**Background**
Data centres need a GPU card for rendering and computing in rack servers whose own fans supply all the cooling air. The buyer is a server builder. We make server electronics and their metal housings. The tooling budget covers one large new mould, and final assembly is by hand, without torque-controlled screwdrivers.

**Goals**
- Run a given 220 W GPU chip (51 mm square package, bare die 23.4 x 26.8 mm) below 90 °C. Its maker allows 100 to 250 N on the die.
- At least 40 GB of memory, in 2 GB chips of 12 x 14 x 1.1 mm and 1.8 W each.
- Three DisplayPort outputs.
- A port for our existing card-to-card bridge: 37 mm wide, on the top edge, centred 38 mm from the board's front end, protected when unused.
- Housing and cooling parts, without chips and board, below 60 dollars a card.
- 100,000 cards a year.

**Constraints**
- PCIe x16 card, full height (111.15 mm), at most two slots of 20.32 mm. Apart from the bracket, at most 34.8 mm above the board's front face and 2.67 mm behind its rear face.
- Dual-slot PCIe bracket at one end; the server's full-length card guide, 312 mm from the board's front end, at the other.
- At least 40 mm free between the power inlet and the guide plane, for the plug and its cable.
- 300 W in all: at most 75 W from the slot, the rest from the server's 12 V cable with a 2 x 4 pin EPS plug.
- Air: 12.5 l/s lengthwise through the card, at 35 °C. No fan on the card.
- Mass at most 1.5 kg.
- Transport in the server: 10 g shock square to the board.
- A technician pulls the card from its slot by the housing, with up to 100 N.
- The slot's latch needs a recess 15.5 mm wide and 3.2 mm deep in the housing's slot side, 148.3 mm from the board's front end.
- Plastic parts to flame class V-0.

---

Positions: x from the card's top edge toward the fingers, y from the board's front end, z from a plane 2.65 mm behind the board.

## What 300 W and two slots leave

**1. Heat budget.** 300 W in 12.5 l/s warms the air by 300 / (1.2 x 1.0 x 12.5) = 20 K. From 35 °C inlet air to a 90 °C die there are 55 K, so 35 K remain for fins, spreader and paste.

**2. Use both slots.** The board's front face lies at z 4.22 and the fins start at z 13.6. A single-slot card may stand about 14.5 mm over the board, which would leave 3.6 mm for fins under a 1.5 mm roof. Two slots allow fins 22.4 mm high.

**3. A straight duct.** Air runs through one channel from end to end. Sockets, power inlet and board stay almost wholly below it. The power inlet's latch ramp reaches z 15.6, 2 mm into the duct.

## Getting 220 W out of a small die

**4. Vapour chamber, not a copper plate.** The cooler base is 81 x 200 x 3 mm. In solid copper, 1.1 W per mm of length flowing 91 mm from the pedestal to the far end costs 1.1 x 91² / (2 x 0.39 x 243) = 48 K. That is more than the whole budget, so I buy a vapour chamber.

**5. Aluminium fins, 1.55 mm pitch.** Two stacks of 53 fins, 0.25 mm thick, give 0.48 m² of surface. At an estimated 75 W/m²K and 70% fin efficiency that is 25 W/K, or 12 K at 300 W. Doubling the pitch halves the area and roughly halves the coefficient, which raises the 12 K to 40 K or more. Copper fins would add 66 cm³ x 6.26 g/cm³ = 413 g and bring the card to 1.55 kg. Aluminium keeps the mass and the price down. Nickel plating lets it take solder.

**6. Keep the air in the fins.** The shroud's walls stand 1.4 mm from the outer fins, about one fin gap (1.3 mm). A foam strip 1.5 mm thick closes the 1 mm gap under the roof. It sits over the die, where its push can't tilt the cooler.

**7. Clamp force without a torque setting.** Plain screws would make the force depend on the worker's hand. Four shoulder screws instead draw a 1 mm spring plate to a fixed height. I estimate 45 N an arm, 180 N in all. The chamber's standoffs end 0.9 mm above the board, so the die is the stop.

## Memory and regulators

**8. Twelve memory chips on each face.** Twenty-four chips give 48 GB. A second row on the front would take the place of the regulators' chokes.

**9. A metal deck close over the board.** Fourteen power stages give 2.2 W each through 5 x 6 mm tops. A pad straight to the chamber would be 5.6 mm thick and cost 2.2 x 5.63 / (0.006 x 30) = 69 K. A deck 1.9 mm above the board cuts the gap to 1.15 mm and the loss to 14 K. Front memory and stages put 52 W into the deck. Four pads of 40 x 8 mm pass it to the chamber at 52.4 x 2.48 / (0.006 x 1280) = 17 K. All pads are squeezed by 17 to 23%.

**10. Rear memory warms the backplate.** It is 0.6 mm aluminium 1050, with pads on the chips and a film where solder tails come near. With 0.8 mm sheet and 1 mm pads the rear face would lie 2.65 mm behind the board, 0.02 mm inside the limit, and the least bow would break it. Sheet of 0.6 mm on 0.75 mm pads lies at 2.3 mm. Even bowed until the pads are free, it reaches 1.1 + 0.75 + 0.6 = 2.45 mm, or 2.62 mm with 0.17 mm for the tolerances of chips, pads and sheet. Alloy 1050 makes up for the thinner sheet: 0.6 x 0.22 = 0.13 W/K, against 0.8 x 0.138 = 0.11 W/K in 5052.

The frame's edge and the bridge cover end at 2.3 mm too. Board (0.13), casting (0.15) and paint (0.05) can bring the frame to 2.63 mm. The cover's jaws are 35 mm long and leave 0.15 mm on each side of the board. Its far end, 29 mm beyond them, can so rock out by 0.15 + 0.3 x 29 / 35 = 0.4 mm, to 2.7 mm. The clamp screws have heads only 0.7 mm high, which end at 2.24 mm. Board (0.13), GPU (0.1), standoffs, shoulders and heads (0.05 each) can bring them to 2.62 mm. The 0.1 mm phase-change film thins as it melts, and a loss of over 0.05 mm then puts them past the limit. Their shoulders must become 0.1 mm shorter.

## One casting, one extrusion

**11. The single large mould goes to the frame.** Deck, screw bosses, side band and bracket posts are one die casting in A380. Built from sheet, they would be many pieces to join by hand.

**12. The shroud is extruded 6063.** A thin folded cover would lose to the latch recess: 3.2 mm deep, it cuts through a 2 mm wall. The extruded walls are 7.5 mm thick, keep 4.3 mm there and take M2.5 threads. Six screws share the 100 N pull, 17 N each. The sides carry upright ribs at 2.17 mm pitch.

The roof is 1.5 mm thick. At 2 mm it would stand 34.78 mm over the board, 0.02 mm inside the limit, which no casting or extrusion holds. The drawings allow 0.15 mm for the casting, 0.05 mm for paint and 0.3 mm for the shroud, milled to height, with its roof's bow. That is 0.5 mm in all, so the roof lies at 34.28 mm.

## Holding both ends

**13. Bracket.** It is 0.8 mm steel, from stock sheet rather than a special 0.86 mm, for the price. The 86.4 x 22.4 mm window, less posts and front fins, leaves about 1,500 mm², as much as the gaps between the main fins. The 18 front fins stand at 4.24 mm pitch to keep it open and take some heat from the frame.

**14. Short body, steel extender.** A body of full length would leave no room for the plug. Mine ends at y 266.7 and a 1.5 mm steel extender reaches the guide, beside the cable. At 10 g it carries half the card, 56 N. Across its slots that gives 56 x 36.9 / (27 x 1.5² / 6) = 204 MPa, against 355 MPa yield. At the allowed 1.5 kg it is 268 MPa. A short shock can nearly double either, past yield. The buyer must name the pulse's length; the slots may have to be narrower.

**15. Power inlet.** If the cable alone fed 300 W, 25 A over four pins is 6.3 A each; the header carries 9 A.

## Making

- Frame: die-cast, drilled and tapped, painted. Drafted walls; slides form the square ends.
- Shroud: extrusion sawn to length, milled, tapped, anodised. The ribs run across the extrusion, so they are milled.
- Bracket, extender, backplate, spring plate: stamped, with bend radii of at least one thickness on the first three.
- Fins: stamped with flanges that space them; main fins nickel plated, front fins anodised.
- Bridge cover: moulded in PC-ABS V0, with draft.
- Films and foam: cut with steel-rule dies.
- Board: multilayer FR4, both faces reflowed.
- Bought: chips, sockets, inlet, vapour chamber, pads, paste, 21 M2.5 screws and four M2 shoulder screws.

## Assembly

1. Solder the rear memory, then the front chips, sockets and inlet.
2. Bond the front fins to the frame, add its pads and lay it on the board.
3. Solder the main fins to the chamber, add paste and set it on the die.
4. Fit spring plate and film from behind; drive the four shoulder screws.
5. Fit the shroud with its foam; drive six screws from behind, through slots in the board's edge.
6. Fit the backplate with film and pads; drive nine screws into the frame.
7. Screw on bracket and extender; snap on the bridge cover.

## Check against the brief

| Target | Verdict |
|---|---|
| Die below 90 °C | To be tested. Air 20 K, fins 12 K and paste 4 K leave 19 K for the chamber |
| 100 to 250 N on the die | To be tested; the spring's estimated 180 N, less the share that the deck pads carry |
| 40 GB | Missed until the memory lanes are routed; 48 GB fitted |
| Three DisplayPorts | Missed until their lanes are routed; three sockets fitted |
| Bridge port, protected | Place and cover met: 37 mm at y 38; port missed until its lanes are routed |
| Below 60 dollars | Not costed. Aluminium fins, extruded shroud and stock sheet serve it |
| 100,000 a year | To be tested on the line; processes chosen for it |
| PCIe x16, height 111.15 mm, two slots | Sizes met at nominal; x16 missed until its lanes are routed |
| 34.8 and 2.67 mm | Met but for the bridge cover and clamp screws: elsewhere at most 34.78 and 2.63 mm with the drawings' tolerances added; the cover's far end can rock out to 2.7 mm, and the screws can pass 2.67 mm as the paste thins |
| Bracket and card guide | Shape met: bracket 120 mm long, extender to y 312; bracket sheet 0.06 mm under nominal, so the buyer must agree or it becomes 0.86 mm |
| 40 mm for the plug | Met: 45.3 mm |
| 300 W, 75 W from the slot | Listed chips total 294 W; the supply circuit that sets the split is still to be drawn, then tested |
| 12.5 l/s | Path open; pressure loss to be tested |
| 1.5 kg | Met: 1.14 kg; the 0.36 kg to spare covers the chokes and capacitors, which aren't drawn |
| 10 g shock | To be tested; only the extender is worked out, and a short pulse can bend it. Clamp and board still need their sums |
| 100 N pull | To be tested; shroud screws worked out |
| Latch recess | Met at nominal: 15.5 x 3.2 mm at y 148.3; the drawings must let paint and tolerances only enlarge it |
| V-0 plastics | Met for films, cover, inlet, the silicone foam and the display sockets' LCP, all specified in V-0; the thermal pads' class is still to be settled |

Weak spots still open:
- The rear memory's 12 x 1.8 = 21.6 W leaves mainly through the backplate, outside the duct. The chips' temperature must be worked out before release; if it is too high, the backplate needs a heat path to the frame.
- Some air can leak past the power inlet and the chamber's ends into the space below the fins. If the air test shows that the fins go short, foam must close these gaps.
- The milled ribs add machining time. If the costing passes 60 dollars, they must go first.
- The bridge cover's far end can rock 0.03 mm past the rear limit, and further on a thin board. Its rear edge must end nearer the board there; the model still lacks this.
- The clamp screws can pass the rear limit as the paste thins. The model still lacks their 0.1 mm shorter shoulders.
- The board's fast lanes (PCIe, memory, display, bridge) are not yet routed. Their layers, lengths and impedances are still to be worked out; the model's board has only its outline and holes.

design.py (build123d, millimetres) builds the pieces and their assembly, and ends with product, the parts list, where each made piece names the folder of its shop programs. Its other words: bodies: what moves as one, the first standing still; joins: how the copies of a body hold; order: each copy with the way it comes from, and how far; stands: false if it is held, hung or bolted down; mounted: what a wall, door or bench holds; part_of: the larger machine; yearly: how many are made in a year; spec: the ratings, loads, sizes and flows of such a product; tools: tool points with their payload. Part 1 of 2:

FILE: design.py
"""Passive dual-slot PCIe data center GPU.

x runs from the card's top edge to the fingers, y from the bracket to the far end, z up from a plane 2.65 behind the board.
"""
from math import atan2, cos, degrees, hypot, radians, sin, tan

from build123d import *


# Card: PCIe CEM, full height, dual slot
WIDTH, FRONT, REAR, TOP, SEAM = 98.6, -0.8, 266.7, 38.5, 13.6
MID = WIDTH / 2
CARD_HEIGHT, FULL_LENGTH, SLOT_PITCH = 111.15, 312, 20.32
NOTCH_Y, NOTCH_FLOOR, NOTCH_DEPTH, NOTCH_BEVEL = 148.3, 15.5, 3.2, 30
THREAD, PITCH, CLEAR_HOLE = 2.5, 0.45, 2.9

# Board and its PCIe x16 edge
BOARD_Z, BOARD_T, BOARD_INSET = 2.65, 1.57, 2.6
BOARD_TOP, BOARD_REAR = BOARD_Z + BOARD_T, REAR - 2.3
KEY_Y, KEY_W, KEY_DEPTH, FINGER_BEVEL, BEVEL_DEPTH = 57.15, 1.9, 8.4, 20, 1.3
TAB_FRONT, TAB_REAR = KEY_Y - 12.15, KEY_Y + 72.15
HOOK_GAP, HOOK_X, HOOK_BACK, HOOK_NECK, HOOK_END = 2.4, 108.4, 103.8, 138.8, 144.2
BRIDGE_Y, BRIDGE_W, BRIDGE_RELIEF, RELIEF_W, CATCH_X, CATCH_R = 38, 37, 9, 3, 9, 1.2
BOARD_HOLE, DRIVER_ROOM = CLEAR_HOLE, 5.8

# Chips and regulators
GPU_Y, GPU_SIZE, GPU_RIM, DIE, DIE_H, PASTE_T = 112, 51, 6.5, (23.4, 26.8), 2.8, 0.1
MEMORY, MEMORY_H, MEMORY_PITCH, MEMORY_OFF = (12, 14), 1.1, 12.6, 35.5
MEMORY_BANKS = [(4, Pos(MID, GPU_Y - MEMORY_OFF)), (4, Pos(MID, GPU_Y + MEMORY_OFF) * Rot(Z=180)),
                (3, Pos(MID - MEMORY_OFF, GPU_Y) * Rot(Z=-90)), (1, Pos(MID + MEMORY_OFF, GPU_Y) * Rot(Z=90))]
STAGE, STAGE_H, PHASES, PHASE_PITCH, STAGE_OFF, CHOKE_OFF = (5, 6), 0.75, 7, 9, 67.5, 57.5
STAGE_ROWS = [Pos(MID, GPU_Y - STAGE_OFF), Pos(MID, GPU_Y + STAGE_OFF) * Rot(Z=180)]
SINK_PATTERN, SINK_HOLE = (67.54, 58.72), 3.8
SINK_SCREWS = [(MID + i * SINK_PATTERN[0] / 2, GPU_Y + j * SINK_PATTERN[1] / 2) for i in (-1, 1) for j in (-1, 1)]

# DisplayPort sockets: mouth 16.1 x 4.8
PORT_X, PORT_PITCH, PORT_Z, PORT_FRONT = 42.8, 21.55, 7.55, -1.7
PORT_MOUTH, PORT_KEY, PORT_WALL, PORT_DEPTH = (16.1, 4.8), 1.6, 0.4, 15
PORTS = [PORT_X + i * PORT_PITCH for i in range(3)]
PORT_LEGS, PORT_LEG_HOLE = [(i * (PORT_MOUTH[0] + PORT_WALL) / 2, y) for i in (-1, 1) for y in (5, 12)], 1.4

# EPS 12 V inlet: 2 x 4 pins at 4.2
INLET_X, INLET, INLET_PITCH, INLET_ROWS, INLET_HOLE = 21, (18, 12.8, 10), 4.2, (13.9, 19.4), 1.8
INLET_COLUMNS = [(i - 1.5) * INLET_PITCH for i in range(4)]
INLET_PEG_Y, INLET_PEG_HOLE = 6.6, 3

# Shroud
ROOF, RIB_PITCH, GROOVE_DEPTH, GROOVES = 1.5, 2.17, 0.7, 123
GROOVE_YS = [(FRONT + REAR) / 2 + (i - (GROOVES - 1) / 2) * RIB_PITCH for i in range(GROOVES)]
SLOT_SIDE_GROOVE_YS = [y for y in GROOVE_YS if abs(y - NOTCH_Y) > NOTCH_FLOOR / 2 + NOTCH_DEPTH - GROOVE_DEPTH]
WALL, INNER_R = 7.5, 1  # the walls take the screws and stand one fin gap from the fins
NOSE_WALLS, NOSE_END, NOSE_R = (2.2, 1.8), 11, 4.5
NOSE_TOP = TOP - ROOF - 0.1  # the cutter stays clear of the extruded roof
SHROUD_SCREW_X, SHROUD_TAP, SHROUD_DRILL = 5.1, 5.5, 7
SHROUD_SCREWS = [(SHROUD_SCREW_X, y) for y in (90, 175, 240)] + [(WIDTH - SHROUD_SCREW_X, y) for y in (38, 175, 240)]

# Frame
FRAME_INSET, FRAME_WALL, OUTER_DRAFT, DRAFT, POST_DRAFT, CAST_R = 0.3, 1.7, 1.2, 3, 0.8, 0.8
DECK_Z, DECK_T, BAY_END, TRAY_FRONT = BOARD_TOP + 1.9, 2, 23.4, 25
DECK_TOP, SEAT_R = DECK_Z + DECK_T, 0.5  # the small fillet leaves the shroud screws a flat seat
BOSS_D, BOSS_TOP, POST, POST_TOP, LUG = 6, 9.8, (5.4, 6.8), 36.5, (4.8, 8)
BOARD_SCREW_X = 34.8
BOARD_SCREWS = [(MID + i * BOARD_SCREW_X, y) for i in (-1, 1) for y in (31, GPU_Y - 41, GPU_Y + 41)]
BOARD_SCREWS += [(MID, 31), (37, 250), (MID + BOARD_SCREW_X, 250)]
CHOKE_WINDOW, CHOKE_WINDOW_OFF, SUPPLY_WINDOW, SUPPLY_Y = (63, 17.6), 54.8, (72, 48), 216
COVER_FRONT, COVER_REAR, COVER_BAY = 12.4, 84.6, 10.4
END_DRILL, POST_SINK = 9, 3.4

# PCIe dual-slot bracket: 120 from flange to tongues; stock sheet of 0.8 for the nominal 0.86
BRACKET_T, BRACKET_Y, FLANGE_X, BRACKET_LENGTH, BRACKET_LOW, BRACKET_HIGH = 0.8, -1.1, 6.3, 120, 2.2, 39.4
TONGUE_W, TONGUE_L, TONGUE_Z, SHOULDER_X = 10.2, 6.8, 10.1, 105.2
FLANGE_W, FLANGE_LOW, FLANGE_HIGH, FLANGE_DROP, FLANGE_TAB = 11.4, 3.6, 37.6, 1.2, 3.4
SCREW_SLOT_Z, SCREW_SLOT, FLANGE_HOLE, FLANGE_HOLE_AT = 7, 4, (4.4, 5.6), (5.5, 21.5)
WINDOW_AT, WINDOW, LOBE_R, RECESS, RECESS_R, RECESS_DEPTH = (52.6, 25.1), (86.4, 22.4), 3.1, (88.2, 24.2), 3, 0.3
BRACKET_SCREWS = [(WINDOW_AT[0] + i * 41.2, WINDOW_AT[1] + j * 9) for i in (-1, 1) for j in (-1, 1)]
HEAD_D, BRACKET_HOLE = 4.7, 3.6
VENT, VENT_PITCH, VENT_GRID, VENTS_AT = 2, 2.85, (8, 3), (20, 7.8)
PORT_CUTOUT, CUTOUT_KEY = (18.7, 7), 3

# Extender: its far edge lies in the PCIe full-length card guide
EXTENDER_X, EXTENDER_W, EXTENDER_T, EXTENDER_Z, EXTENDER_HIGH = 70.5, 55, 1.5, 0.5, 13.6
STEP_Y, STEP_ANGLE, STEP_W, STEP_RELIEF, EAR_Y = 302.3, 40, 35.6, 1.8, 304.4
STEP_RISE, BEND_MID = BOARD_Z - EXTENDER_Z, 1.5 * EXTENDER_T
STEP_FLAT = (STEP_RISE - 2 * BEND_MID * (1 - cos(radians(STEP_ANGLE)))) / sin(radians(STEP_ANGLE))
STEP_RUN = 2 * BEND_MID * sin(radians(STEP_ANGLE)) + STEP_FLAT * cos(radians(STEP_ANGLE))
EXTENDER_SLOT, EXTENDER_SLOT_PITCH, EXTENDER_SLOT_Y = (7, 25), 12.7, 285.6
EAR_HOLE, EAR_HOLE_AT, EXTENDER_CHAMFER = 3.2, (23.5, 308.2), 6
EXTENDER_SCREWS = [(EXTENDER_X + i * 15.5, 9.8) for i in (-1, 1)]

# Backplate, films, pads and seal; the soft pieces are drawn at their free thickness
BACK_Z, BACK_T, LIP_Y, LIP_H, DIMPLE_D, HEAD_HOLE, FILM_T = 0.35, 0.6, -1, 3.65, 5.8, 7, 0.2  # the card's rear face lies at BACK_Z
DIMPLE_H = BOARD_Z - BACK_Z - BACK_T
MEMORY_PAD_T, REAR_PAD_T, STAGE_PAD_T, DECK_PAD, DECK_PAD_OFFS = 1, 0.75, 1.5, (40, 8, 3), (-70, -36, 36, 70)
ROOF_SEAL = (81, 20, 1.5)  # it presses over the die, where it can't tilt the sink

# Heat sink and its clamp
CHAMBER, CHAMBER_Y, PEDESTAL, STANDOFF_D = (81, 200, 3), 127, 48, 5
FIN_T, FIN_PITCH, FINS, FIN_H, FIN_L, FIN_STACKS = 0.25, 1.55, 53, 22.4, 99.8, 2
SPRING_T, SPRING_RING, SPRING_WINDOW, ARM_ROOT, ARM_W, ARM_TIP = 1, 48, 22, 28, 8, 6.4
ARM_DROOP, ARM_FREE, SPRING_HOLE = 1, 7, 3.4  # each arm is formed 7 degrees further than it sits: 2 mm of travel, 45 N
ARM_REACH, ARM_ANGLE = hypot(*SINK_PATTERN) / 2, degrees(atan2(SINK_PATTERN[1], SINK_PATTERN[0]))
ARM_ANGLES = [ARM_ANGLE, 180 - ARM_ANGLE, 180 + ARM_ANGLE, -ARM_ANGLE]
SPRING_Z, SHOULDER, SPRING_HEAD = BOARD_Z - FILM_T - SPRING_T, (3, 4), (5, 0.7)
SPRING_SCREW_Z = SPRING_Z - (ARM_REACH + SPRING_HEAD[0] / 2 - ARM_ROOT) * tan(radians(ARM_DROOP))

# Fins behind the bracket's window
FRONT_FIN_X, FRONT_FIN_T, FRONT_FIN_PITCH, FRONT_FINS, FRONT_FIN = 15.8, 0.5, 4.24, 18, (25, 23)

# Bridge cover
COVER_T, COVER_GAP, JAW_T, JAW_L, JAW_PLAY = 1.5, 0.2, 1.1, 6, 0.15
SNAP_T, SNAP_W, BARB, BARB_LEAD, COVER_PLAY = 1.1, 3, 0.8, 1.3, 0.1
COVER_RIB_Z, COVER_RIB_T, COVER_STOP_YS = 11.2, 1.2, (24.5, 51.5, 66, 82)
SNAP_X, SNAP_Y = BRIDGE_W / 2 + RELIEF_W - JAW_PLAY, BOARD_Z + BOARD_T / 2
BARB_Z = CATCH_X - CATCH_R - FRAME_INSET + COVER_PLAY - JAW_PLAY
COVER_RECESS, COVER_RECESS_YS, COVER_RECESS_Z = (9, 3, 0.4), (67, 78.5), 11.2

BASE = (Align.CENTER, Align.CENTER, Align.MIN)
HANG = (Align.CENTER, Align.CENTER, Align.MAX)


def row(count, pitch):
    return [Pos((i - (count - 1) / 2) * pitch, 0) for i in range(count)]


MEMORY_PLACES = [bank * at for count, bank in MEMORY_BANKS for at in row(count, MEMORY_PITCH)]
STAGE_PLACES = [place * at for place in STAGE_ROWS for at in row(PHASES, PHASE_PITCH)]


def rounded(points):
    """A face from corners (x, y) or (x, y, radius)."""
    with BuildSketch(mode=Mode.PRIVATE) as face:
        with BuildLine():
            Polyline([p[:2] for p in points], close=True)
        make_face()
        for x, y, r in (p for p in points if len(p) == 3):
            fillet(face.vertices().sort_by_distance((x, y, 0))[0], r)
    return face.sketch


def sharp_corners(sketch):
    edges = sketch.face().outer_wire().order_edges()
    return [sketch.vertices().sort_by_distance(b @ 0)[0] for a, b in zip([edges[-1], *edges], edges) if (a % 1).get_angle(b % 0) > 1]


def span(x0, x1, y0, y1, r=1):
    return rounded([(x0, y0, r), (x1, y0, r), (x1, y1, r), (x0, y1, r)])


def drafted(face, z0, z1, angle=DRAFT, r=0):
    """A prism that narrows from z0 toward z1, where its edge is rounded by r."""
    way = 1 if z1 > z0 else -1
    with BuildPart(mode=Mode.PRIVATE) as prism:
        extrude(Pos(Z=z0) * face, amount=abs(z1 - z0), dir=(0, 0, way))
        draft(prism.faces().filter_by(Plane.XY, reverse=True), Plane((0, 0, z0), z_dir=(0, 0, way)), angle)
        if r:
            fillet(prism.faces().sort_by(Axis.Z)[::way][-1].edges(), r)
    return prism.part


def notch(inset=0, wall=0):
    """Corners of the bevelled notch for the slot's latch, on an edge that lies inset from the slot side."""
    x, half = WIDTH - inset, NOTCH_FLOOR / 2 + wall
    run = NOTCH_DEPTH * tan(radians(NOTCH_BEVEL))
    return [(x, NOTCH_Y - half - run), (x - NOTCH_DEPTH, NOTCH_Y - half), (x - NOTCH_DEPTH, NOTCH_Y + half), (x, NOTCH_Y + half + run)]


def card_plan(inset, front, rear, wall=0, r=1):
    """The card's outline with its notch."""
    return rounded([(inset, front, r), (WIDTH - inset, front, r), *[(*p, r) for p in notch(inset, wall)], (WIDTH - inset, rear, r), (inset, rear, r)])


def shroud_section():
    """The extruded channel in x and z."""
    left = [(0, TOP), (0, SEAM), (WALL, SEAM, 0.4), (WALL, TOP - ROOF, INNER_R)]
    return rounded(left + [(WIDTH - p[0], *p[1:]) for p in reversed(left)])


def make_shroud():
    with BuildPart() as shroud:
        with BuildSketch(Plane.XZ.offset(-FRONT)):
            add(shroud_section())
        extrude(amount=FRONT - REAR)
        add(drafted(span(NOSE_WALLS[0], WIDTH - NOSE_WALLS[1], -NOSE_END, NOSE_END, NOSE_R), 0, NOSE_TOP, 0, INNER_R), mode=Mode.SUBTRACT)  # room for the posts
        with BuildSketch(Plane.XY.offset(SEAM)):  # V grooves between the ribs, and the notch
            with Locations([(0, y) for y in GROOVE_YS] + [(WIDTH, y) for y in SLOT_SIDE_GROOVE_YS]):
                RegularPolygon(GROOVE_DEPTH, 4)
            add(rounded(notch()))
        extrude(amount=TOP - SEAM, mode=Mode.SUBTRACT)
        with Locations([(x, y, SEAM) for x, y in SHROUD_SCREWS]):
            Cylinder(THREAD / 2, SHROUD_TAP, align=BASE, mode=Mode.SUBTRACT)
            Cylinder((THREAD - PITCH) / 2, SHROUD_DRILL, align=BASE, mode=Mode.SUBTRACT)
    return shroud.part


def frame_tray():
    """The hollow in which the vapour chamber lies; bosses for the shroud and the extender stand in its wall."""
    inner = FRAME_INSET + FRAME_WALL
    with BuildSketch() as plan:
        add(card_plan(inner, TRAY_FRONT, REAR - FRAME_WALL, 1, 1.5))
        with Locations([(x + (BOSS_D if x > MID else -BOSS_D) / 2, y) for x, y in SHROUD_SCREWS]):
            SlotOverall(2 * BOSS_D, BOSS_D, mode=Mode.SUBTRACT)
        with Locations([(x, REAR) for x, _ in EXTENDER_SCREWS]):
            SlotOverall(2 * LUG[1], LUG[0], rotation=90, mode=Mode.SUBTRACT)
        fillet(sharp_corners(plan.sketch), 1.2)
    return drafted(plan.sketch, SEAM, DECK_TOP, r=CAST_R)


def frame_pins():
    """Cored holes for the shroud screws."""
    with BuildSketch() as pins:
        with Locations(SHROUD_SCREWS):
            Circle(CLEAR_HOLE / 2)
    return [drafted(face, DECK_Z, SEAM, -2) for face in pins.faces()]


def frame_gaps():
    """Openings through the wall, for the bridge cover and the power inlet."""
    inlet = span(INLET_X - INLET[0] / 2 - 1.2, INLET_X + INLET[0] / 2 + 1.2, REAR - 23, REAR + 5, 2)
    return [drafted(face, 0, SEAM) for face in (span(-5, COVER_BAY, COVER_FRONT, COVER_REAR, 2), inlet)]


def frame_casting():
    inner = FRAME_INSET + FRAME_WALL
    with BuildPart() as frame:
        add(drafted(card_plan(FRAME_INSET, FRONT - 5, REAR + 5, r=0.5), SEAM, BACK_Z, OUTER_DRAFT))
        add(frame_tray(), mode=Mode.SUBTRACT)
        add(drafted(card_plan(inner, FRONT - 5, REAR - FRAME_WALL, 1, 1.5), 0, DECK_Z, r=SEAT_R), mode=Mode.SUBTRACT)  # room for the board
        add(drafted(span(inner, WIDTH - inner, FRONT - 5, BAY_END, 2), 0, SEAM - DECK_T, r=CAST_R), mode=Mode.SUBTRACT)  # bay for the sockets
        add(drafted(span(WIDTH - 6, WIDTH + 5, TAB_FRONT - 1.2, NOTCH_Y - NOTCH_FLOOR / 2), 0, BOARD_TOP + 0.2), mode=Mode.SUBTRACT)  # the fingers pass here
        with BuildSketch(mode=Mode.PRIVATE) as windows:
            with Locations((MID, GPU_Y)):
                RectangleRounded(GPU_SIZE + 2, GPU_SIZE + 2, 1.5)
                with Locations((0, -CHOKE_WINDOW_OFF), (0, CHOKE_WINDOW_OFF)):
                    RectangleRounded(*CHOKE_WINDOW, 1.5)
            with Locations((MID, SUPPLY_Y)):
                RectangleRounded(*SUPPLY_WINDOW, 3)
            with Locations(SINK_SCREWS):
                Circle(STANDOFF_D / 2 + 1)
        add([drafted(face, DECK_Z, DECK_TOP) for face in windows.faces()], mode=Mode.SUBTRACT)
        with BuildSketch(mode=Mode.PRIVATE) as boss:
            Circle(BOSS_D / 2)
        with Locations(BOARD_SCREWS):
            add([drafted(boss.sketch, DECK_Z, BOARD_TOP), drafted(boss.sketch, DECK_TOP, BOSS_TOP)])
        fillet([e for e in frame.edges(Select.LAST).filter_by(GeomType.CIRCLE) if abs(e.radius - BOSS_D / 2) < 0.01], CAST_R - 0.2)
        for x, _ in BRACKET_SCREWS[::2]:
            add(drafted(span(x - POST[0] / 2, x + POST[0] / 2, FRONT - 2, FRONT + POST[1]), SEAM, POST_TOP, POST_DRAFT))
        add(frame_gaps() + frame_pins(), mode=Mode.SUBTRACT)
        split(bisect_by=Plane.XZ.offset(-FRONT), keep=Keep.BOTTOM)  # slides form both ends square
        split(bisect_by=Plane.XZ.offset(-REAR), keep=Keep.TOP)
    return frame.part


def make_frame():
    with BuildPart() as frame:
        add(frame_casting())
        with Locations([(x, y, SEAM) for x, y in BOARD_SCREWS]):
            Hole(THREAD / 2)
        with Locations([Pos(x, FRONT, z) * Rot(X=90) for x, z in BRACKET_SCREWS]):
            CounterSinkHole(THREAD / 2, POST_SINK / 2, END_DRILL, 90)
        with Locations([Pos(x, REAR, z) * Rot(X=-90) for x, z in EXTENDER_SCREWS]):
            Cylinder(THREAD / 2, END_DRILL, align=HANG, mode=Mode.SUBTRACT)
    return frame.part


def keyed(width, height, key, r):
    """The DisplayPort outline: one lower corner is cut."""
    w, h = width / 2, height / 2
    return rounded([(-w, h, r), (-w, key - h, r), (key - w, -h, r), (w, -h, r), (w, h, r)])


def bracket_plate():
    """The face of the bracket, from the bend to the tongues."""
    root, tip = FLANGE_X + BRACKET_T, FLANGE_X + BRACKET_LENGTH
    neck, r = tip - TONGUE_L, 0.5
    z0, z1, z2, z3 = [TONGUE_Z + i * SLOT_PITCH + j * TONGUE_W / 2 for i in (0, 1) for j in (-1, 1)]
    low, high = BRACKET_LOW + 1, BRACKET_HIGH - 1
    with BuildSketch() as plate:
        add(rounded([(root, FLANGE_LOW), (root + 0.4, FLANGE_LOW, r), (root + 1, BRACKET_LOW, r), (SHOULDER_X + 0.4, BRACKET_LOW, r), (SHOULDER_X + 1, low, r),
                     (neck - z0 + low, low, r), (neck, z0, r), (tip, z0, 2), (tip, z1, 2), (neck, z1, r), (neck - (z2 - z1) / 2, (z1 + z2) / 2, 1.5), (neck, z2, r),
                     (tip, z2, 2), (tip, z3, 2), (neck, z3, r), (neck - high + z3, high, r), (SHOULDER_X + 1, high, r), (SHOULDER_X, BRACKET_HIGH, r),
                     (root + 3.2, BRACKET_HIGH, r), (root + 1.4, FLANGE_HIGH, r), (root, FLANGE_HIGH)]))
    return plate.sketch

def bracket_openings():
    """Air window, vents, port cutouts and screw holes."""
    with BuildSketch() as openings:
        with Locations(WINDOW_AT):
            Rectangle(*WINDOW)
        for x, z in BRACKET_SCREWS:
            with Locations((x + (LOBE_R if x > WINDOW_AT[0] else -LOBE_R), z + (LOBE_R if z > WINDOW_AT[1] else -LOBE_R))):
                RectangleRounded(4 * LOBE_R, 4 * LOBE_R, LOBE_R - 0.3, mode=Mode.SUBTRACT)
        fillet(sharp_corners(openings.sketch), 0.8)
        with Locations(VENTS_AT), GridLocations(VENT_PITCH, VENT_PITCH, *VENT_GRID):
            RectangleRounded(VENT, VENT, 0.4)
        with Locations([(x, PORT_Z) for x in PORTS]):
            add(keyed(*PORT_CUTOUT, CUTOUT_KEY, 0.8))
        with Locations(BRACKET_SCREWS):
            Circle(BRACKET_HOLE / 2)
    return openings.sketch


def bracket_flange():
    """The flange with its 6-32 screw slots; x is measured out from the bracket's face."""
    out, r = FLANGE_W, 1
    slots = [corner for z in (SCREW_SLOT_Z, SCREW_SLOT_Z + SLOT_PITCH) for corner in (
        (out, z - SCREW_SLOT / 2, 1.4), (out - SCREW_SLOT, z - SCREW_SLOT / 2, 1.6), (out - SCREW_SLOT, z + SCREW_SLOT / 2, 1.6), (out, z + SCREW_SLOT / 2, 1.4))]
    with BuildSketch() as flange:
        add(rounded([(BRACKET_T, FLANGE_LOW), (out - FLANGE_TAB, FLANGE_LOW - 0.6, r), (out - FLANGE_TAB, -FLANGE_DROP, r), (out, -FLANGE_DROP, r), *slots,
                     (out, FLANGE_HIGH, r), (BRACKET_T, FLANGE_HIGH)]))
        with Locations(FLANGE_HOLE_AT):
            SlotOverall(FLANGE_HOLE[1], FLANGE_HOLE[0], rotation=90, mode=Mode.SUBTRACT)
    return flange.sketch


def emboss(face, z, height):
    """A pressed cone or pad: face is its flat top at z, and its walls spread at 45 degrees over height."""
    return drafted(face, z, z + height, -45)

def make_bracket():
    """Lies on its inner face; y is the card's z."""
    t = BRACKET_T
    with BuildPart() as bracket:
        extrude(bracket_plate(), amount=t, dir=(0, 0, 1))
        with BuildSketch(mode=Mode.PRIVATE) as recess:
            with Locations(WINDOW_AT):
                RectangleRounded(*RECESS, RECESS_R)
        add(emboss(recess.sketch, -RECESS_DEPTH, RECESS_DEPTH))
        add(emboss(recess.sketch, t - RECESS_DEPTH, RECESS_DEPTH), mode=Mode.SUBTRACT)
        extrude(bracket_openings(), amount=t, both=True, mode=Mode.SUBTRACT)
        with Locations([(x, z, t - RECESS_DEPTH) for x, z in BRACKET_SCREWS]):
            CounterSinkHole(BRACKET_HOLE / 2, HEAD_D / 2, t, 90)
        revolve(bracket.faces().sort_by(Axis.X)[0], Axis((FLANGE_X + t, 0, 2 * t), (0, 1, 0)), 90)
        with BuildSketch(Plane((FLANGE_X, 0, t), x_dir=(0, 0, 1), z_dir=(-1, 0, 0))):
            add(bracket_flange())
        extrude(amount=t)
    return bracket.part


def extender_cutouts(shift=0):
    """Slots, reliefs and ear holes; in the flat, what lies beyond the step is further out by shift."""
    half = EXTENDER_W / 2
    top = STEP_Y + STEP_RUN + EXTENDER_T + shift
    with BuildSketch() as cutouts:
        add(rounded([(STEP_W / 2, STEP_Y), (half + 1, STEP_Y), (half + 1, EAR_Y + shift), (STEP_W / 2 + STEP_RELIEF, EAR_Y + shift, 0.75),
                     (STEP_W / 2 + STEP_RELIEF, top, 0.8), (STEP_W / 2, top, 0.8)]))
        with Locations((EAR_HOLE_AT[0], EAR_HOLE_AT[1] + shift)):
            Circle(EAR_HOLE / 2)
        mirror(about=Plane.YZ)
        with Locations((0, EXTENDER_SLOT_Y)), GridLocations(EXTENDER_SLOT_PITCH, 0, 4, 1):
            RectangleRounded(*EXTENDER_SLOT, 2)
    return cutouts.sketch


def make_extender():
    t, half = EXTENDER_T, EXTENDER_W / 2
    low, high, lead = EXTENDER_Z + t / 2, BOARD_Z + t / 2, BEND_MID * tan(radians(STEP_ANGLE / 2))
    with BuildPart() as extender:
        with BuildSketch(Plane.YZ):
            with BuildLine():
                FilletPolyline((REAR + t / 2, EXTENDER_HIGH), (REAR + t / 2, low), (STEP_Y + lead, low), (STEP_Y + STEP_RUN - lead, high), (FULL_LENGTH, high), radius=BEND_MID)
            trace(line_width=t)
        extrude(amount=half, both=True)
        chamfer(extender.edges().filter_by(Axis.Y).group_by(Axis.Z)[-1], EXTENDER_CHAMFER)
        with Locations([(i * (half + STEP_W / 2) / 2, STEP_Y, 0) for i in (-1, 1)]):  # the ears stay flat beside the step
            Box(half - STEP_W / 2, STEP_RUN, BOARD_TOP, align=(Align.CENTER, Align.MIN, Align.MIN), mode=Mode.SUBTRACT)
            with Locations((0, EAR_Y - STEP_Y, BOARD_Z)):
                Box(half - STEP_W / 2, STEP_RUN, t, align=(Align.CENTER, Align.MIN, Align.MIN))
        extrude(extender_cutouts(), amount=BOARD_TOP, both=True, mode=Mode.SUBTRACT)
        fillet(extender.edges().filter_by(Axis.Z).group_by(Axis.Y)[-1], t)
        fillet([e for e in extender.edges().filter_by(Axis.Z) if abs(e.center().X) > half - 0.01 and abs(e.center().Y - EAR_Y) < 0.01], t)
        with Locations([Pos(x - EXTENDER_X, REAR + t, z) * Rot(X=-90) for x, z in EXTENDER_SCREWS]):
            Hole(CLEAR_HOLE / 2, t)
    return extender.part


def backplate_plan(front):
    with BuildSketch() as plan:
        add(card_plan(BOARD_INSET, front - 5, BOARD_REAR, 1.5))
        split(bisect_by=Plane.XZ.offset(-front), keep=Keep.BOTTOM)
        with Locations(SINK_SCREWS):
            Circle(HEAD_HOLE / 2, mode=Mode.SUBTRACT)
        with Locations((MID, GPU_Y)):  # room for the spring's ring
            Circle(SPRING_RING / 2 + 2, mode=Mode.SUBTRACT)
    return plan.sketch


def make_backplate():
    t, root = BACK_T, LIP_Y + 2 * BACK_T
    with BuildPart() as plate:
        extrude(backplate_plan(root), amount=t, dir=(0, 0, 1))
        revolve(plate.faces().sort_by(Axis.Y)[0], Axis((0, root, 2 * t), (-1, 0, 0)), 90)  # front lip
        extrude(plate.faces().filter_by(Plane.XY).sort_by(Axis.Z)[-1], amount=LIP_H - 2 * t)
        with BuildSketch(mode=Mode.PRIVATE) as seat:  # dimples carry the board and sink the screw heads
            Circle(DIMPLE_D / 2)
        with Locations(BOARD_SCREWS):
            add(emboss(seat.sketch, BACK_T + DIMPLE_H, -DIMPLE_H))
            add(emboss(seat.sketch, DIMPLE_H, -DIMPLE_H), mode=Mode.SUBTRACT)
            Hole(CLEAR_HOLE / 2, BOARD_TOP)
    return plate.part


def board_plan():
    """Outline with the x16 fingers, the retention hook, the bridge fingers and the driver's ways to the shroud screws."""
    left, right, tip, r = BOARD_INSET, WIDTH - BOARD_INSET, CARD_HEIGHT, 0.8
    deep, hook = tip - KEY_DEPTH, TAB_REAR + HOOK_GAP
    floor, bevel = notch(BOARD_INSET, 1.5)[1:3], notch(BOARD_INSET, 1.5)[3]
    with BuildSketch() as plan:
        add(rounded([(left, 0, r), (right, 0, r), (right, TAB_FRONT, r), (tip - 0.5, TAB_FRONT), (tip, TAB_FRONT + 0.5), (tip, TAB_REAR - 0.5), (tip - 0.5, TAB_REAR),
                     (deep, TAB_REAR, 1.1), (deep, hook, 1.1), (HOOK_X, hook, r), (HOOK_X, HOOK_END - 1.5), (HOOK_X - 2, HOOK_END), (HOOK_BACK, HOOK_END),
                     (HOOK_BACK, HOOK_NECK, 1.5), (floor[0][0], HOOK_NECK, r), (*floor[1], r), (*bevel, r), (right, BOARD_REAR, r), (left, BOARD_REAR, r)]))
        with Locations((tip, KEY_Y)):
            SlotOverall(2 * KEY_DEPTH, KEY_W, mode=Mode.SUBTRACT)
            RegularPolygon(KEY_W / 2 + 0.5, 4, mode=Mode.SUBTRACT)
        with Locations([(left, BRIDGE_Y + i * (BRIDGE_W + RELIEF_W) / 2) for i in (-1, 1)]):
            SlotOverall(2 * BRIDGE_RELIEF, RELIEF_W, mode=Mode.SUBTRACT)
        with Locations([(CATCH_X, BRIDGE_Y + i * (BRIDGE_W / 2 + RELIEF_W)) for i in (-1, 1)]):  # notches for the cover's barbs
            Circle(CATCH_R, mode=Mode.SUBTRACT)
        with Locations([(x + (DRIVER_ROOM if x > MID else -DRIVER_ROOM) / 2, y) for x, y in SHROUD_SCREWS]):
            SlotOverall(2 * DRIVER_ROOM, DRIVER_ROOM, mode=Mode.SUBTRACT)
    return plan.sketch


def make_board():
    holes = [(BOARD_HOLE, BOARD_SCREWS), (SINK_HOLE, SINK_SCREWS),
             (PORT_LEG_HOLE, [(x + u, PORT_FRONT + v) for x in PORTS for u, v in PORT_LEGS]),
             (INLET_HOLE, [(INLET_X + u, REAR - v) for u in INLET_COLUMNS for v in INLET_ROWS]),
             (INLET_PEG_HOLE, [(INLET_X + u, REAR - INLET_PEG_Y) for u in INLET_COLUMNS[::3]])]
    drop = BEVEL_DEPTH * tan(radians(FINGER_BEVEL))
    with BuildPart() as board:
        extrude(board_plan(), amount=BOARD_T, dir=(0, 0, 1))
        for d, places in holes:
            with Locations(places):
                Hole(d / 2, BOARD_T)
        for x, way, y0, y1 in ((CARD_HEIGHT, -1, TAB_FRONT, TAB_REAR), (BOARD_INSET, 1, BRIDGE_Y - BRIDGE_W / 2, BRIDGE_Y + BRIDGE_W / 2)):
            with BuildSketch(Plane.XZ.offset(-y0)):  # lead-in bevels of the fingers
                for z, up in ((0, 1), (BOARD_T, -1)):
                    add(rounded([(x, z), (x + way * BEVEL_DEPTH, z), (x, z + up * drop)]))
            extrude(amount=y1 - y0, dir=(0, 1, 0), mode=Mode.SUBTRACT)
    return board.part


def zipper_fins(length, height, t, pitch, count):
    """Plates stacked along z, each with a flange at its top and bottom that reaches the next."""
    with BuildPart() as stack:
        Box(length, height, (count - 1) * pitch + t, align=Align.MIN)
        with Locations([(0, t, t + i * pitch) for i in range(count - 1)]):
            Box(length, height - 2 * t, pitch - t, align=Align.MIN, mode=Mode.SUBTRACT)
    return stack.part


def make_main_fins():
    return zipper_fins(FIN_L, FIN_H, FIN_T, FIN_PITCH, FINS)


def make_front_fins():
    return zipper_fins(*FRONT_FIN, FRONT_FIN_T, FRONT_FIN_PITCH, FRONT_FINS)


def spring_hub():
    """The ring behind the GPU, out to the roots of the arms; under load it bows 0.9 into the backplate's window, and is drawn flat."""
    with BuildSketch() as hub:
        Circle(SPRING_RING / 2)
        with Locations([Rot(Z=a) * Pos(ARM_ROOT - 3, 0) for a in ARM_ANGLES]):
            Rectangle(6, ARM_W)
        fillet([v for v in sharp_corners(hub.sketch) if hypot(v.X, v.Y) < ARM_ROOT], 3)
        RectangleRounded(SPRING_WINDOW, SPRING_WINDOW, 3, mode=Mode.SUBTRACT)
    return hub.sketch


def spring_arm():
    """From its root at the origin, along x."""
    reach = ARM_REACH - ARM_ROOT
    with BuildSketch() as arm:
        add(rounded([(0, -ARM_W / 2), (reach, -ARM_TIP / 2), (reach, ARM_TIP / 2), (0, ARM_W / 2)]))
        with Locations((reach, 0)):
            Circle(ARM_TIP / 2)
            Circle(SPRING_HOLE / 2, mode=Mode.SUBTRACT)
    return arm.sketch


def make_spring_plate():
    with BuildPart() as plate:
        extrude(spring_hub(), amount=SPRING_T)
        with Locations([Rot(Z=a) * Pos(ARM_ROOT, 0, SPRING_T) * Rot(Y=ARM_DROOP) for a in ARM_ANGLES]):
            add(extrude(spring_arm(), amount=SPRING_T, dir=(0, 0, -1), mode=Mode.PRIVATE))
    return plate.part


def make_spring_film():
    with BuildPart() as film:
        with BuildSketch():
            RectangleRounded(GPU_SIZE, GPU_SIZE, 3)
            RectangleRounded(SPRING_WINDOW, SPRING_WINDOW, 3, mode=Mode.SUBTRACT)
        extrude(amount=FILM_T)
    return film.part


def make_backplate_film():
    dimple = DIMPLE_D / 2 + DIMPLE_H + 0.5
    with BuildPart() as film:
        with BuildSketch():
            add(card_plan(BOARD_INSET + 0.2, 2, BOARD_REAR - 1, 2))
            with Locations((MID, GPU_Y)):  # open under the memory and the spring plate
                RectangleRounded(2 * (BOARD_SCREW_X + dimple), 94, 3, mode=Mode.SUBTRACT)
                RectangleRounded(2 * MEMORY_OFF + MEMORY[1] + 1, 3 * MEMORY_PITCH + 2, 1, mode=Mode.SUBTRACT)
            with Locations([(x, y) for x, y in BOARD_SCREWS if abs(y - GPU_Y) > 50]):
                Circle(dimple, mode=Mode.SUBTRACT)
        extrude(amount=FILM_T)
    return film.part


def pad(length, width, t):
    with BuildPart() as sheet:
        with BuildSketch():
            RectangleRounded(length, width, 0.5)
        extrude(amount=t)
    return sheet.part


def memory_pad(chips, t=MEMORY_PAD_T):
    return pad((chips - 1) * MEMORY_PITCH + MEMORY[0], MEMORY[1], t)


def make_long_memory_pad():
    return memory_pad(4)


def make_short_memory_pad():
    return memory_pad(3)


def make_single_memory_pad():
    return memory_pad(1)


def make_long_rear_pad():
    return memory_pad(4, REAR_PAD_T)


def make_short_rear_pad():
    return memory_pad(3, REAR_PAD_T)


def make_single_rear_pad():
    return memory_pad(1, REAR_PAD_T)


def make_stage_pad():
    return pad((PHASES - 1) * PHASE_PITCH + STAGE[0], STAGE[1], STAGE_PAD_T)


def make_deck_pad():
    return pad(*DECK_PAD)


def make_roof_seal():
    return pad(*ROOF_SEAL)


def make_bridge_cover():
    """Its outer face lies on z = 0 and its jaws point up; x and y are the card's y and z."""
    lean, front, rear = SEAM * tan(radians(DRAFT)), COVER_FRONT + COVER_GAP, COVER_REAR - COVER_GAP
    jaws = ((BOARD_Z - JAW_PLAY, -1), (BOARD_TOP + JAW_PLAY, 1))
    with BuildPart() as cover:
        add(drafted(rounded([(front, BACK_Z, 0.4), (rear, BACK_Z, 0.4), (rear - lean, SEAM - COVER_GAP, 0.4), (front + lean, SEAM - COVER_GAP, 0.4)]), COVER_T, 0, 1))
        with BuildSketch(Plane.YZ.offset(BRIDGE_Y)):  # jaws guide it over the bridge fingers
            for y, way in jaws:
                add(rounded([(y, COVER_T), (y + way * 0.05, COVER_T + JAW_L - 1), (y + way * 0.3, COVER_T + JAW_L), (y + way * (JAW_T - 0.1), COVER_T + JAW_L), (y + way * JAW_T, COVER_T)]))
        extrude(amount=BRIDGE_W / 2 - 1, both=True)
        draft([f for f in cover.faces().filter_by(Axis.X) if f.center().Z > COVER_T], Plane.XY.offset(COVER_T), 1)
        with BuildSketch(Plane.XZ.offset(-SNAP_Y).shift_origin((BRIDGE_Y, SNAP_Y, 0))):  # snap arms; their 45 degree backs let go at 15 N
            tip = BARB_Z + BARB + BARB_LEAD
            add(rounded([(SNAP_X - SNAP_T, COVER_T), (SNAP_X, COVER_T), (SNAP_X, BARB_Z), (SNAP_X + BARB, BARB_Z + BARB), (SNAP_X, tip), (SNAP_X - SNAP_T + 0.2, tip)]))
            mirror(about=Plane.YZ)
        extrude(amount=SNAP_W / 2, both=True)
        draft([f for f in cover.faces().filter_by(Axis.Y) if f.center().Z > COVER_T], Plane.XY.offset(COVER_T), 1)
        add(drafted(span(front + 2, rear - 2, COVER_RIB_Z, COVER_RIB_Z + COVER_RIB_T, 0.4), COVER_T, COVER_T + JAW_L, 1))  # stiffening rib
        fillet([e for wire in cover.faces().filter_by(Plane.XY).sort_by(SortBy.AREA)[-2].inner_wires() for e in wire.edges()], 0.4)
        with Locations([(y, SNAP_Y, COVER_T) for y in COVER_STOP_YS]):  # stops on the board's edge
            Box(1, BOARD_T + JAW_T, BOARD_INSET - FRAME_INSET - COVER_T - COVER_PLAY, align=BASE)
        with Locations([(y, COVER_RECESS_Z) for y in COVER_RECESS_YS]):
            add(drafted(span(-COVER_RECESS[0] / 2, COVER_RECESS[0] / 2, -COVER_RECESS[1] / 2, COVER_RECESS[1] / 2, 0.5), 0, COVER_RECESS[2]), mode=Mode.SUBTRACT)
    return cover.part


def make_vapour_chamber():
    """Its origin lies on the pedestal, over the die."""
    seat = BOARD_TOP + DIE_H + PASTE_T
    under, foot = SEAM - CHAMBER[2] - seat, SPRING_SCREW_Z + SHOULDER[1] - seat
    with BuildPart() as chamber:
        with BuildSketch(Plane.XY.offset(under)):
            with Locations((0, CHAMBER_Y - GPU_Y)):
                RectangleRounded(*CHAMBER[:2], 2)
        extrude(amount=CHAMBER[2])
        add(drafted(span(-PEDESTAL / 2, PEDESTAL / 2, -PEDESTAL / 2, PEDESTAL / 2, 4), under, 0, 15))
        with Locations((0, 0, foot)), GridLocations(*SINK_PATTERN, 2, 2):
            Cylinder(STANDOFF_D / 2, under - foot, align=BASE)
            Cylinder(1, 5, align=BASE, mode=Mode.SUBTRACT)
    return chamber.part


def make_gpu():
    with BuildPart() as gpu:
        Box(GPU_SIZE - 1.5, GPU_SIZE - 1.5, 0.5, align=BASE)  # ball grid
        with BuildSketch(Plane.XY.offset(0.5)) as substrate:
            Rectangle(GPU_SIZE, GPU_SIZE)
            chamfer(substrate.vertices().sort_by(Axis((0, 0, 0), (1, 1, 0)))[0], 3)
        extrude(amount=DIE_H - 0.6)
        with Locations((0, 0, 2)):
            Box(GPU_SIZE - 2 * GPU_RIM, GPU_SIZE - 2 * GPU_RIM, 1, align=BASE, mode=Mode.SUBTRACT)
            Box(*DIE, DIE_H - 2, align=BASE)
    return gpu.part


def block(*sizes):
    with BuildPart() as body:
        Box(*sizes, align=BASE)
    return body.part


def make_paste():
    return block(*DIE, PASTE_T)


def make_memory_chip():
    return block(*MEMORY, MEMORY_H)


def make_power_stage():
    return block(*STAGE, STAGE_H)


def make_port_shell():
    """Its origin lies in the middle of the mouth."""
    (w, h), t = PORT_MOUTH, PORT_WALL
    with BuildPart() as shell:
        with BuildSketch(Plane.XZ):
            add(keyed(w + 2 * t, h + 2 * t, PORT_KEY + 0.2, 0.7))
        extrude(amount=-PORT_DEPTH)
        with BuildSketch(Plane.XZ):  # lips round the mouth
            with Locations((0.2, h / 2 + t), (1, -h / 2 - t)):
                RectangleRounded(w - 2.4, 0.8, 0.3)
            with Locations((-w / 2 - t, 0.7), (w / 2 + t, 0)):
                RectangleRounded(0.8, 2.4, 0.3)
        extrude(amount=-t)
        for x, y in PORT_LEGS:
            with Locations((x, y, 0)):
                Box(t, 1, PORT_Z - BOARD_Z + 0.8, align=HANG)
        with BuildSketch(Plane.XZ):
            add(keyed(w, h, PORT_KEY, 0.3))
        extrude(amount=-PORT_DEPTH, mode=Mode.SUBTRACT)
        with Locations([(x, 3.5, -h / 2) for x in (-2.5, 2.5)]):  # dimples that grip the plug
            Cone(0.7, 0.3, 0.3, align=BASE)
    return shell.part

def make_port_insert():
    (w, h), back = PORT_MOUTH, 9
    with BuildPart() as insert:
        with BuildSketch(Plane.XZ.offset(-back)):
            add(keyed(w, h, PORT_KEY, 0.3))
        extrude(amount=back - PORT_DEPTH)
        with BuildSketch(Plane.XZ.offset(-back)):  # tongue with the 20 contacts
            with Locations((0, 0.6)):
                Rectangle(12.2, 1.3)
            with Locations((-5.6, -0.4), (5.6, -0.4)):
                Rectangle(1, 1)
        extrude(amount=back - 2)
        with Locations((0, PORT_DEPTH, BOARD_TOP - PORT_Z)), GridLocations(0.5, 0, 20, 1):  # solder tails
            Box(0.2, 1.4, 0.2, align=(Align.CENTER, Align.MIN, Align.MIN))
            Box(0.2, 0.2, h / 2, align=(Align.CENTER, Align.MIN, Align.MIN))
    return insert.part


def make_power_inlet():
    """Its origin lies on the board, under the middle of the mouth."""
    (w, depth, h), pin = INLET, 1.1
    levels = [h / 2 - INLET_PITCH / 2, h / 2 + INLET_PITCH / 2]
    with BuildPart() as inlet:
        Box(w, depth, h, align=(Align.CENTER, Align.MAX, Align.MIN))
        with BuildSketch(Plane.YZ):  # ramp for the plug's latch
            add(rounded([(-2, h), (-5.4, h + 1.4), (-5.4, h)]))
        extrude(amount=1.7, both=True)
        with Locations([(x, 0, z) for x in INLET_COLUMNS for z in levels]):
            Box(3.8, 10, 3.8, align=(Align.CENTER, Align.MAX, Align.CENTER), mode=Mode.SUBTRACT)
        for y, z in zip(INLET_ROWS, levels):
            with Locations([(x, -y, z) for x in INLET_COLUMNS]):
                Box(pin, y - 2.5, pin, align=(Align.CENTER, Align.MIN, Align.CENTER))
                with Locations((0, 0, pin / 2)):
                    Box(pin, pin, z + pin / 2 + BOARD_T + 0.8, align=HANG)
        with Locations([(x, -INLET_PEG_Y) for x in INLET_COLUMNS[::3]]):
            Cylinder(INLET_PEG_HOLE / 2 - 0.1, BOARD_T + 0.8, align=HANG)
    return inlet.part


def hexalobe(d):
    with BuildSketch() as drive:
        Circle(d / 2)
        with PolarLocations(0.55 * d, 6):
            Circle(0.19 * d, mode=Mode.SUBTRACT)
    return drive.sketch


def make_bracket_screw():
    with BuildPart() as screw:
        Cylinder(THREAD / 2, 6, align=HANG)
        Cone(THREAD / 2, HEAD_D / 2, (HEAD_D - THREAD) / 2, align=HANG)
        Cylinder(HEAD_D / 2, 0.1, align=BASE)
        extrude(hexalobe(2.4), amount=0.8, both=True, mode=Mode.SUBTRACT)
    return screw.part

def make_spring_screw():
    with BuildPart() as screw:
        Cylinder(SPRING_HEAD[0] / 2, SPRING_HEAD[1], align=BASE)
        Cylinder(SHOULDER[0] / 2, SHOULDER[1], align=HANG)
        Cylinder(1, SHOULDER[1] + 3, align=HANG)
        extrude(hexalobe(1.75), amount=SPRING_HEAD[1], mode=Mode.SUBTRACT)
    return screw.part


def button_screw(length):
    with BuildPart() as screw:
        with BuildSketch(Plane.XZ):
            with BuildLine():
                Polyline((0.95, 1.4), (0, 1.4), (0, -length), (THREAD / 2, -length), (THREAD / 2, 0), (HEAD_D / 2, 0), (HEAD_D / 2, 0.2))
                RadiusArc((HEAD_D / 2, 0.2), (0.95, 1.4), -2.8)
            make_face()
        revolve()
        with BuildSketch(Plane.XY.offset(0.4)):
            RegularPolygon(0.75, 6, major_radius=False)
        extrude(amount=1, mode=Mode.SUBTRACT)
    return screw.part


def make_board_screw():
    return button_screw(8)


def make_shroud_screw():
    return button_screw(12)


if __name__ == "__main__":
    memory, stage, shell, insert = make_memory_chip(), make_power_stage(), make_port_shell(), make_port_insert()
    long_pad, short_pad, single_pad = make_long_memory_pad(), make_short_memory_pad(), make_single_memory_pad()
    long_rear_pad, short_rear_pad, single_rear_pad = make_long_rear_pad(), make_short_rear_pad(), make_single_rear_pad()
    stage_pad, deck_pad, fins = make_stage_pad(), make_deck_pad(), make_main_fins()
    board_screw, shroud_screw, bracket_screw, spring_screw = make_board_screw(), make_shroud_screw(), make_bracket_screw(), make_spring_screw()
    FLIP, ON_EDGE, GPU = Rot(X=180), Plane.YZ.location, Pos(MID, GPU_Y)
    FACES = [(Pos(Z=BOARD_TOP), Pos()), (Pos(Z=BOARD_Z), FLIP)]  # the board's front and rear face
    PAD_PLACES = {n: [face * bank * turn * Pos(Z=MEMORY_H) for face, turn in FACES for count, bank in MEMORY_BANKS if count == n] for n in (4, 3, 1)}
    assembly = Compound(children=[
        make_frame(),  # Frame-1
        make_shroud(),  # Shroud-1
        Plane.XZ.offset(-BRACKET_Y).location * make_bracket(),  # Bracket-1
        Pos(EXTENDER_X, 0) * make_extender(),  # Extender-1
        Pos(Z=BACK_Z) * make_backplate(),  # Backplate-1
        Pos(Z=BACK_Z + BACK_T) * make_backplate_film(),  # Backplate film-1
        Pos(FRAME_INSET, 0) * ON_EDGE * make_bridge_cover(),  # Bridge cover-1
        Pos(Z=BOARD_Z) * make_board(),  # Board-1
        GPU * Pos(Z=BOARD_TOP) * make_gpu(),  # GPU-1
        *[face * at * turn * memory for face, turn in FACES for at in MEMORY_PLACES],  # Memory chip
        *[Pos(Z=BOARD_TOP) * at * stage for at in STAGE_PLACES],  # Power stage
        *[Pos(x, PORT_FRONT, PORT_Z) * shell for x in PORTS],  # Port shell
        *[Pos(x, PORT_FRONT, PORT_Z) * insert for x in PORTS],  # Port insert
        Pos(INLET_X, REAR, BOARD_TOP) * make_power_inlet(),  # Power inlet-1
        GPU * Pos(Z=BOARD_TOP + DIE_H) * make_paste(),  # Thermal paste-1
        GPU * Pos(Z=BOARD_TOP + DIE_H + PASTE_T) * make_vapour_chamber(),  # Vapour chamber-1
        *[Pos(MID - ((FINS - 1) * FIN_PITCH + FIN_T) / 2, CHAMBER_Y - FIN_L / 2, SEAM) * ON_EDGE * at * fins for at in row(FIN_STACKS, CHAMBER[1] / FIN_STACKS)],  # Main fins
        Pos(FRONT_FIN_X, FRONT + 0.4, SEAM) * ON_EDGE * make_front_fins(),  # Front fins-1
        GPU * Pos(Z=SPRING_Z) * make_spring_plate(),  # Spring plate-1
        GPU * Pos(Z=BOARD_Z - FILM_T) * make_spring_film(),  # Spring film-1
        *[at * long_pad for at in PAD_PLACES[4][:2]],  # Long memory pad
        *[at * short_pad for at in PAD_PLACES[3][:1]],  # Short memory pad
        *[at * single_pad for at in PAD_PLACES[1][:1]],  # Single memory pad
        *[at * long_rear_pad for at in PAD_PLACES[4][2:]],  # Long rear pad
        *[at * short_rear_pad for at in PAD_PLACES[3][1:]],  # Short rear pad
        *[at * single_rear_pad for at in PAD_PLACES[1][1:]],  # Single rear pad
        *[Pos(Z=BOARD_TOP + STAGE_H) * at * stage_pad for at in STAGE_ROWS],  # Stage pad
        *[Pos(MID, GPU_Y + y, DECK_TOP) * deck_pad for y in DECK_PAD_OFFS],  # Deck pad
        GPU * Pos(Z=TOP - ROOF) * FLIP * make_roof_seal(),  # Roof seal-1
        *[Pos(x, y, SPRING_SCREW_Z) * FLIP * spring_screw for x, y in SINK_SCREWS],  # Spring screw
        *[Pos(x, y, DECK_Z) * FLIP * shroud_screw for x, y in SHROUD_SCREWS],  # Shroud screw
        *[Pos(x, y, BACK_Z + DIMPLE_H) * FLIP * board_screw for x, y in BOARD_SCREWS],  # Board screw
        *[Pos(x, REAR + EXTENDER_T, z) * Rot(X=-90) * board_screw for x, z in EXTENDER_SCREWS],  # Extender screw
        *[Pos(x, FRONT - BRACKET_T, z) * Rot(X=90) * bracket_screw for x, z in BRACKET_SCREWS],  # Bracket screw
    ]).locate(Pos(Z=FLANGE_DROP))


def copies(name, first, last):
    return [f"{name}-{i}" for i in range(first, last + 1)]


def made(name, material, finish):
    return {name: {"folder": name.lower().replace(" ", "_"), "material": material, "finish": finish}}


def gap_pad(name, t):
    return {name: {"bought": f"thermal pad {t} thick, ceramic-filled silicone 6 W/mK, Shore 00 30, tacky, sold die-cut", "material": "silicone", "finish": "grey rubber"}}


def put(names, way, travel=20):
    return {"put": names, "from": way, "travel": travel}


UP, DOWN, FORE, AFT = [0, 0, 1], [0, 0, -1], [0, -1, 0], [0, 1, 0]
NICKEL, BLACK_ANODISED = "#96918d nickel", "#1c1c1e anodised aluminium"
GPU_WATTS, MEMORY_WATTS, STAGE_WATTS, WATTS = 220, 1.8, 2.2, 300
FRONT_PADS = ["Long memory pad-1", "Long memory pad-2", "Short memory pad-1", "Single memory pad-1", "Stage pad-1", "Stage pad-2"]
REAR_PADS = ["Long rear pad-1", "Long rear pad-2", "Short rear pad-1", "Single rear pad-1"]
SOLDERED = ["GPU-1", *copies("Memory chip", 1, 24), *copies("Power stage", 1, 2 * PHASES), *copies("Port shell", 1, 3), "Power inlet-1"]
STANDOFF_Z = SPRING_SCREW_Z + SHOULDER[1] - BOARD_TOP - DIE_H - PASTE_T

product = {
    "name": "Passive dual-slot PCIe data center GPU card",
    "yearly": 100000,
    "pieces": {
        **made("Frame", "aluminium A380", "black paint"),
        **made("Shroud", "aluminium 6063-T6", "#c9bfa5 anodised aluminium"),
        **made("Bracket", "steel DC01", NICKEL),
        **made("Extender", "structural steel S355", "black paint"),
        **made("Backplate", "aluminium 1050-H14", BLACK_ANODISED),
        **made("Backplate film", "PC V0", "black plastic"),
        **made("Bridge cover", "PC-ABS V0", "black plastic"),
        **made("Board", "FR4", "black"),
        **made("Main fins", "aluminium 1050-H14", "nickel"),
        **made("Front fins", "aluminium 1050-H14", BLACK_ANODISED),
        **made("Spring plate", "stainless spring steel 301", "stainless steel"),
        **made("Spring film", "PC V0", "black plastic"),
        **made("Roof seal", "foam V0", "black foam"),  # silicone foam
        "GPU": {"bought": f"GPU chip, bare die on a 51 x 51 BGA, {GPU_WATTS} W", "finish": "nickel", "grams": 22},
        "Memory chip": {"bought": f"GDDR6 memory chip 2 GB, BGA 180, {MEMORY_WATTS} W", "finish": "black plastic", "grams": 0.4},
        "Power stage": {"bought": f"power stage chip 50 A, QFN 5 x 6, {STAGE_WATTS} W", "finish": "black plastic", "grams": 0.1},
        "Port shell": {"bought": "DisplayPort socket, 20 contacts, right angle, insulator LCP V0", "finish": NICKEL, "grams": 2},
        "Port insert": {"bought": "DisplayPort socket, 20 contacts, right angle, insulator LCP V0", "finish": "black plastic", "grams": 1},
        "Power inlet": {"bought": "EPS 12 V header, 2 x 4 pins at 4.2, right angle, 9 A a pin", "finish": "black plastic", "material": "PA6 V0", "grams": 5},
        "Thermal paste": {"bought": "thermal paste, phase-change film 0.1, 8 W/mK", "finish": "grey plastic", "grams": 0.2},
        **gap_pad("Long memory pad", MEMORY_PAD_T), **gap_pad("Short memory pad", MEMORY_PAD_T), **gap_pad("Single memory pad", MEMORY_PAD_T),
        **gap_pad("Long rear pad", REAR_PAD_T), **gap_pad("Short rear pad", REAR_PAD_T), **gap_pad("Single rear pad", REAR_PAD_T),
        **gap_pad("Stage pad", STAGE_PAD_T), **gap_pad("Deck pad", DECK_PAD[2]),
        "Vapour chamber": {"bought": "vapour chamber 81 x 200 x 3 with pedestal and four M2 standoffs", "finish": "copper", "material": "copper", "grams": 230,
                           "threads": [{"male": False, "d": 2, "pitch": 0.4, "from": [x - MID, y - GPU_Y, STANDOFF_Z], "to": [x - MID, y - GPU_Y, STANDOFF_Z + 5]} for x, y in SINK_SCREWS]},
        "Spring screw": {"bought": "shoulder screw M2 x 3, shoulder 3 x 4, wafer head 0.7 high, T6, thread lock", "finish": "zinc steel",
                         "threads": [{"male": True, "d": 2, "pitch": 0.4, "from": [0, 0, -SHOULDER[1]], "to": [0, 0, -SHOULDER[1] - 3]}]},
        "Shroud screw": {"bought": "ISO7380 M2.5x12 with thread lock", "finish": "blackened steel"},
        "Board screw": {"bought": "ISO7380 M2.5x8 with thread lock", "finish": "blackened steel"},
        "Extender screw": {"bought": "ISO7380 M2.5x8 with thread lock", "finish": "blackened steel"},
        "Bracket screw": {"bought": "countersunk hexalobular screw M2.5 x 6 (ISO 14581), thread lock", "finish": NICKEL,
                          "threads": [{"male": True, "d": THREAD, "pitch": PITCH, "from": [0, 0, -1.1], "to": [0, 0, -6]}]},
    },
    "bodies": {"card": ["Frame-1"]},
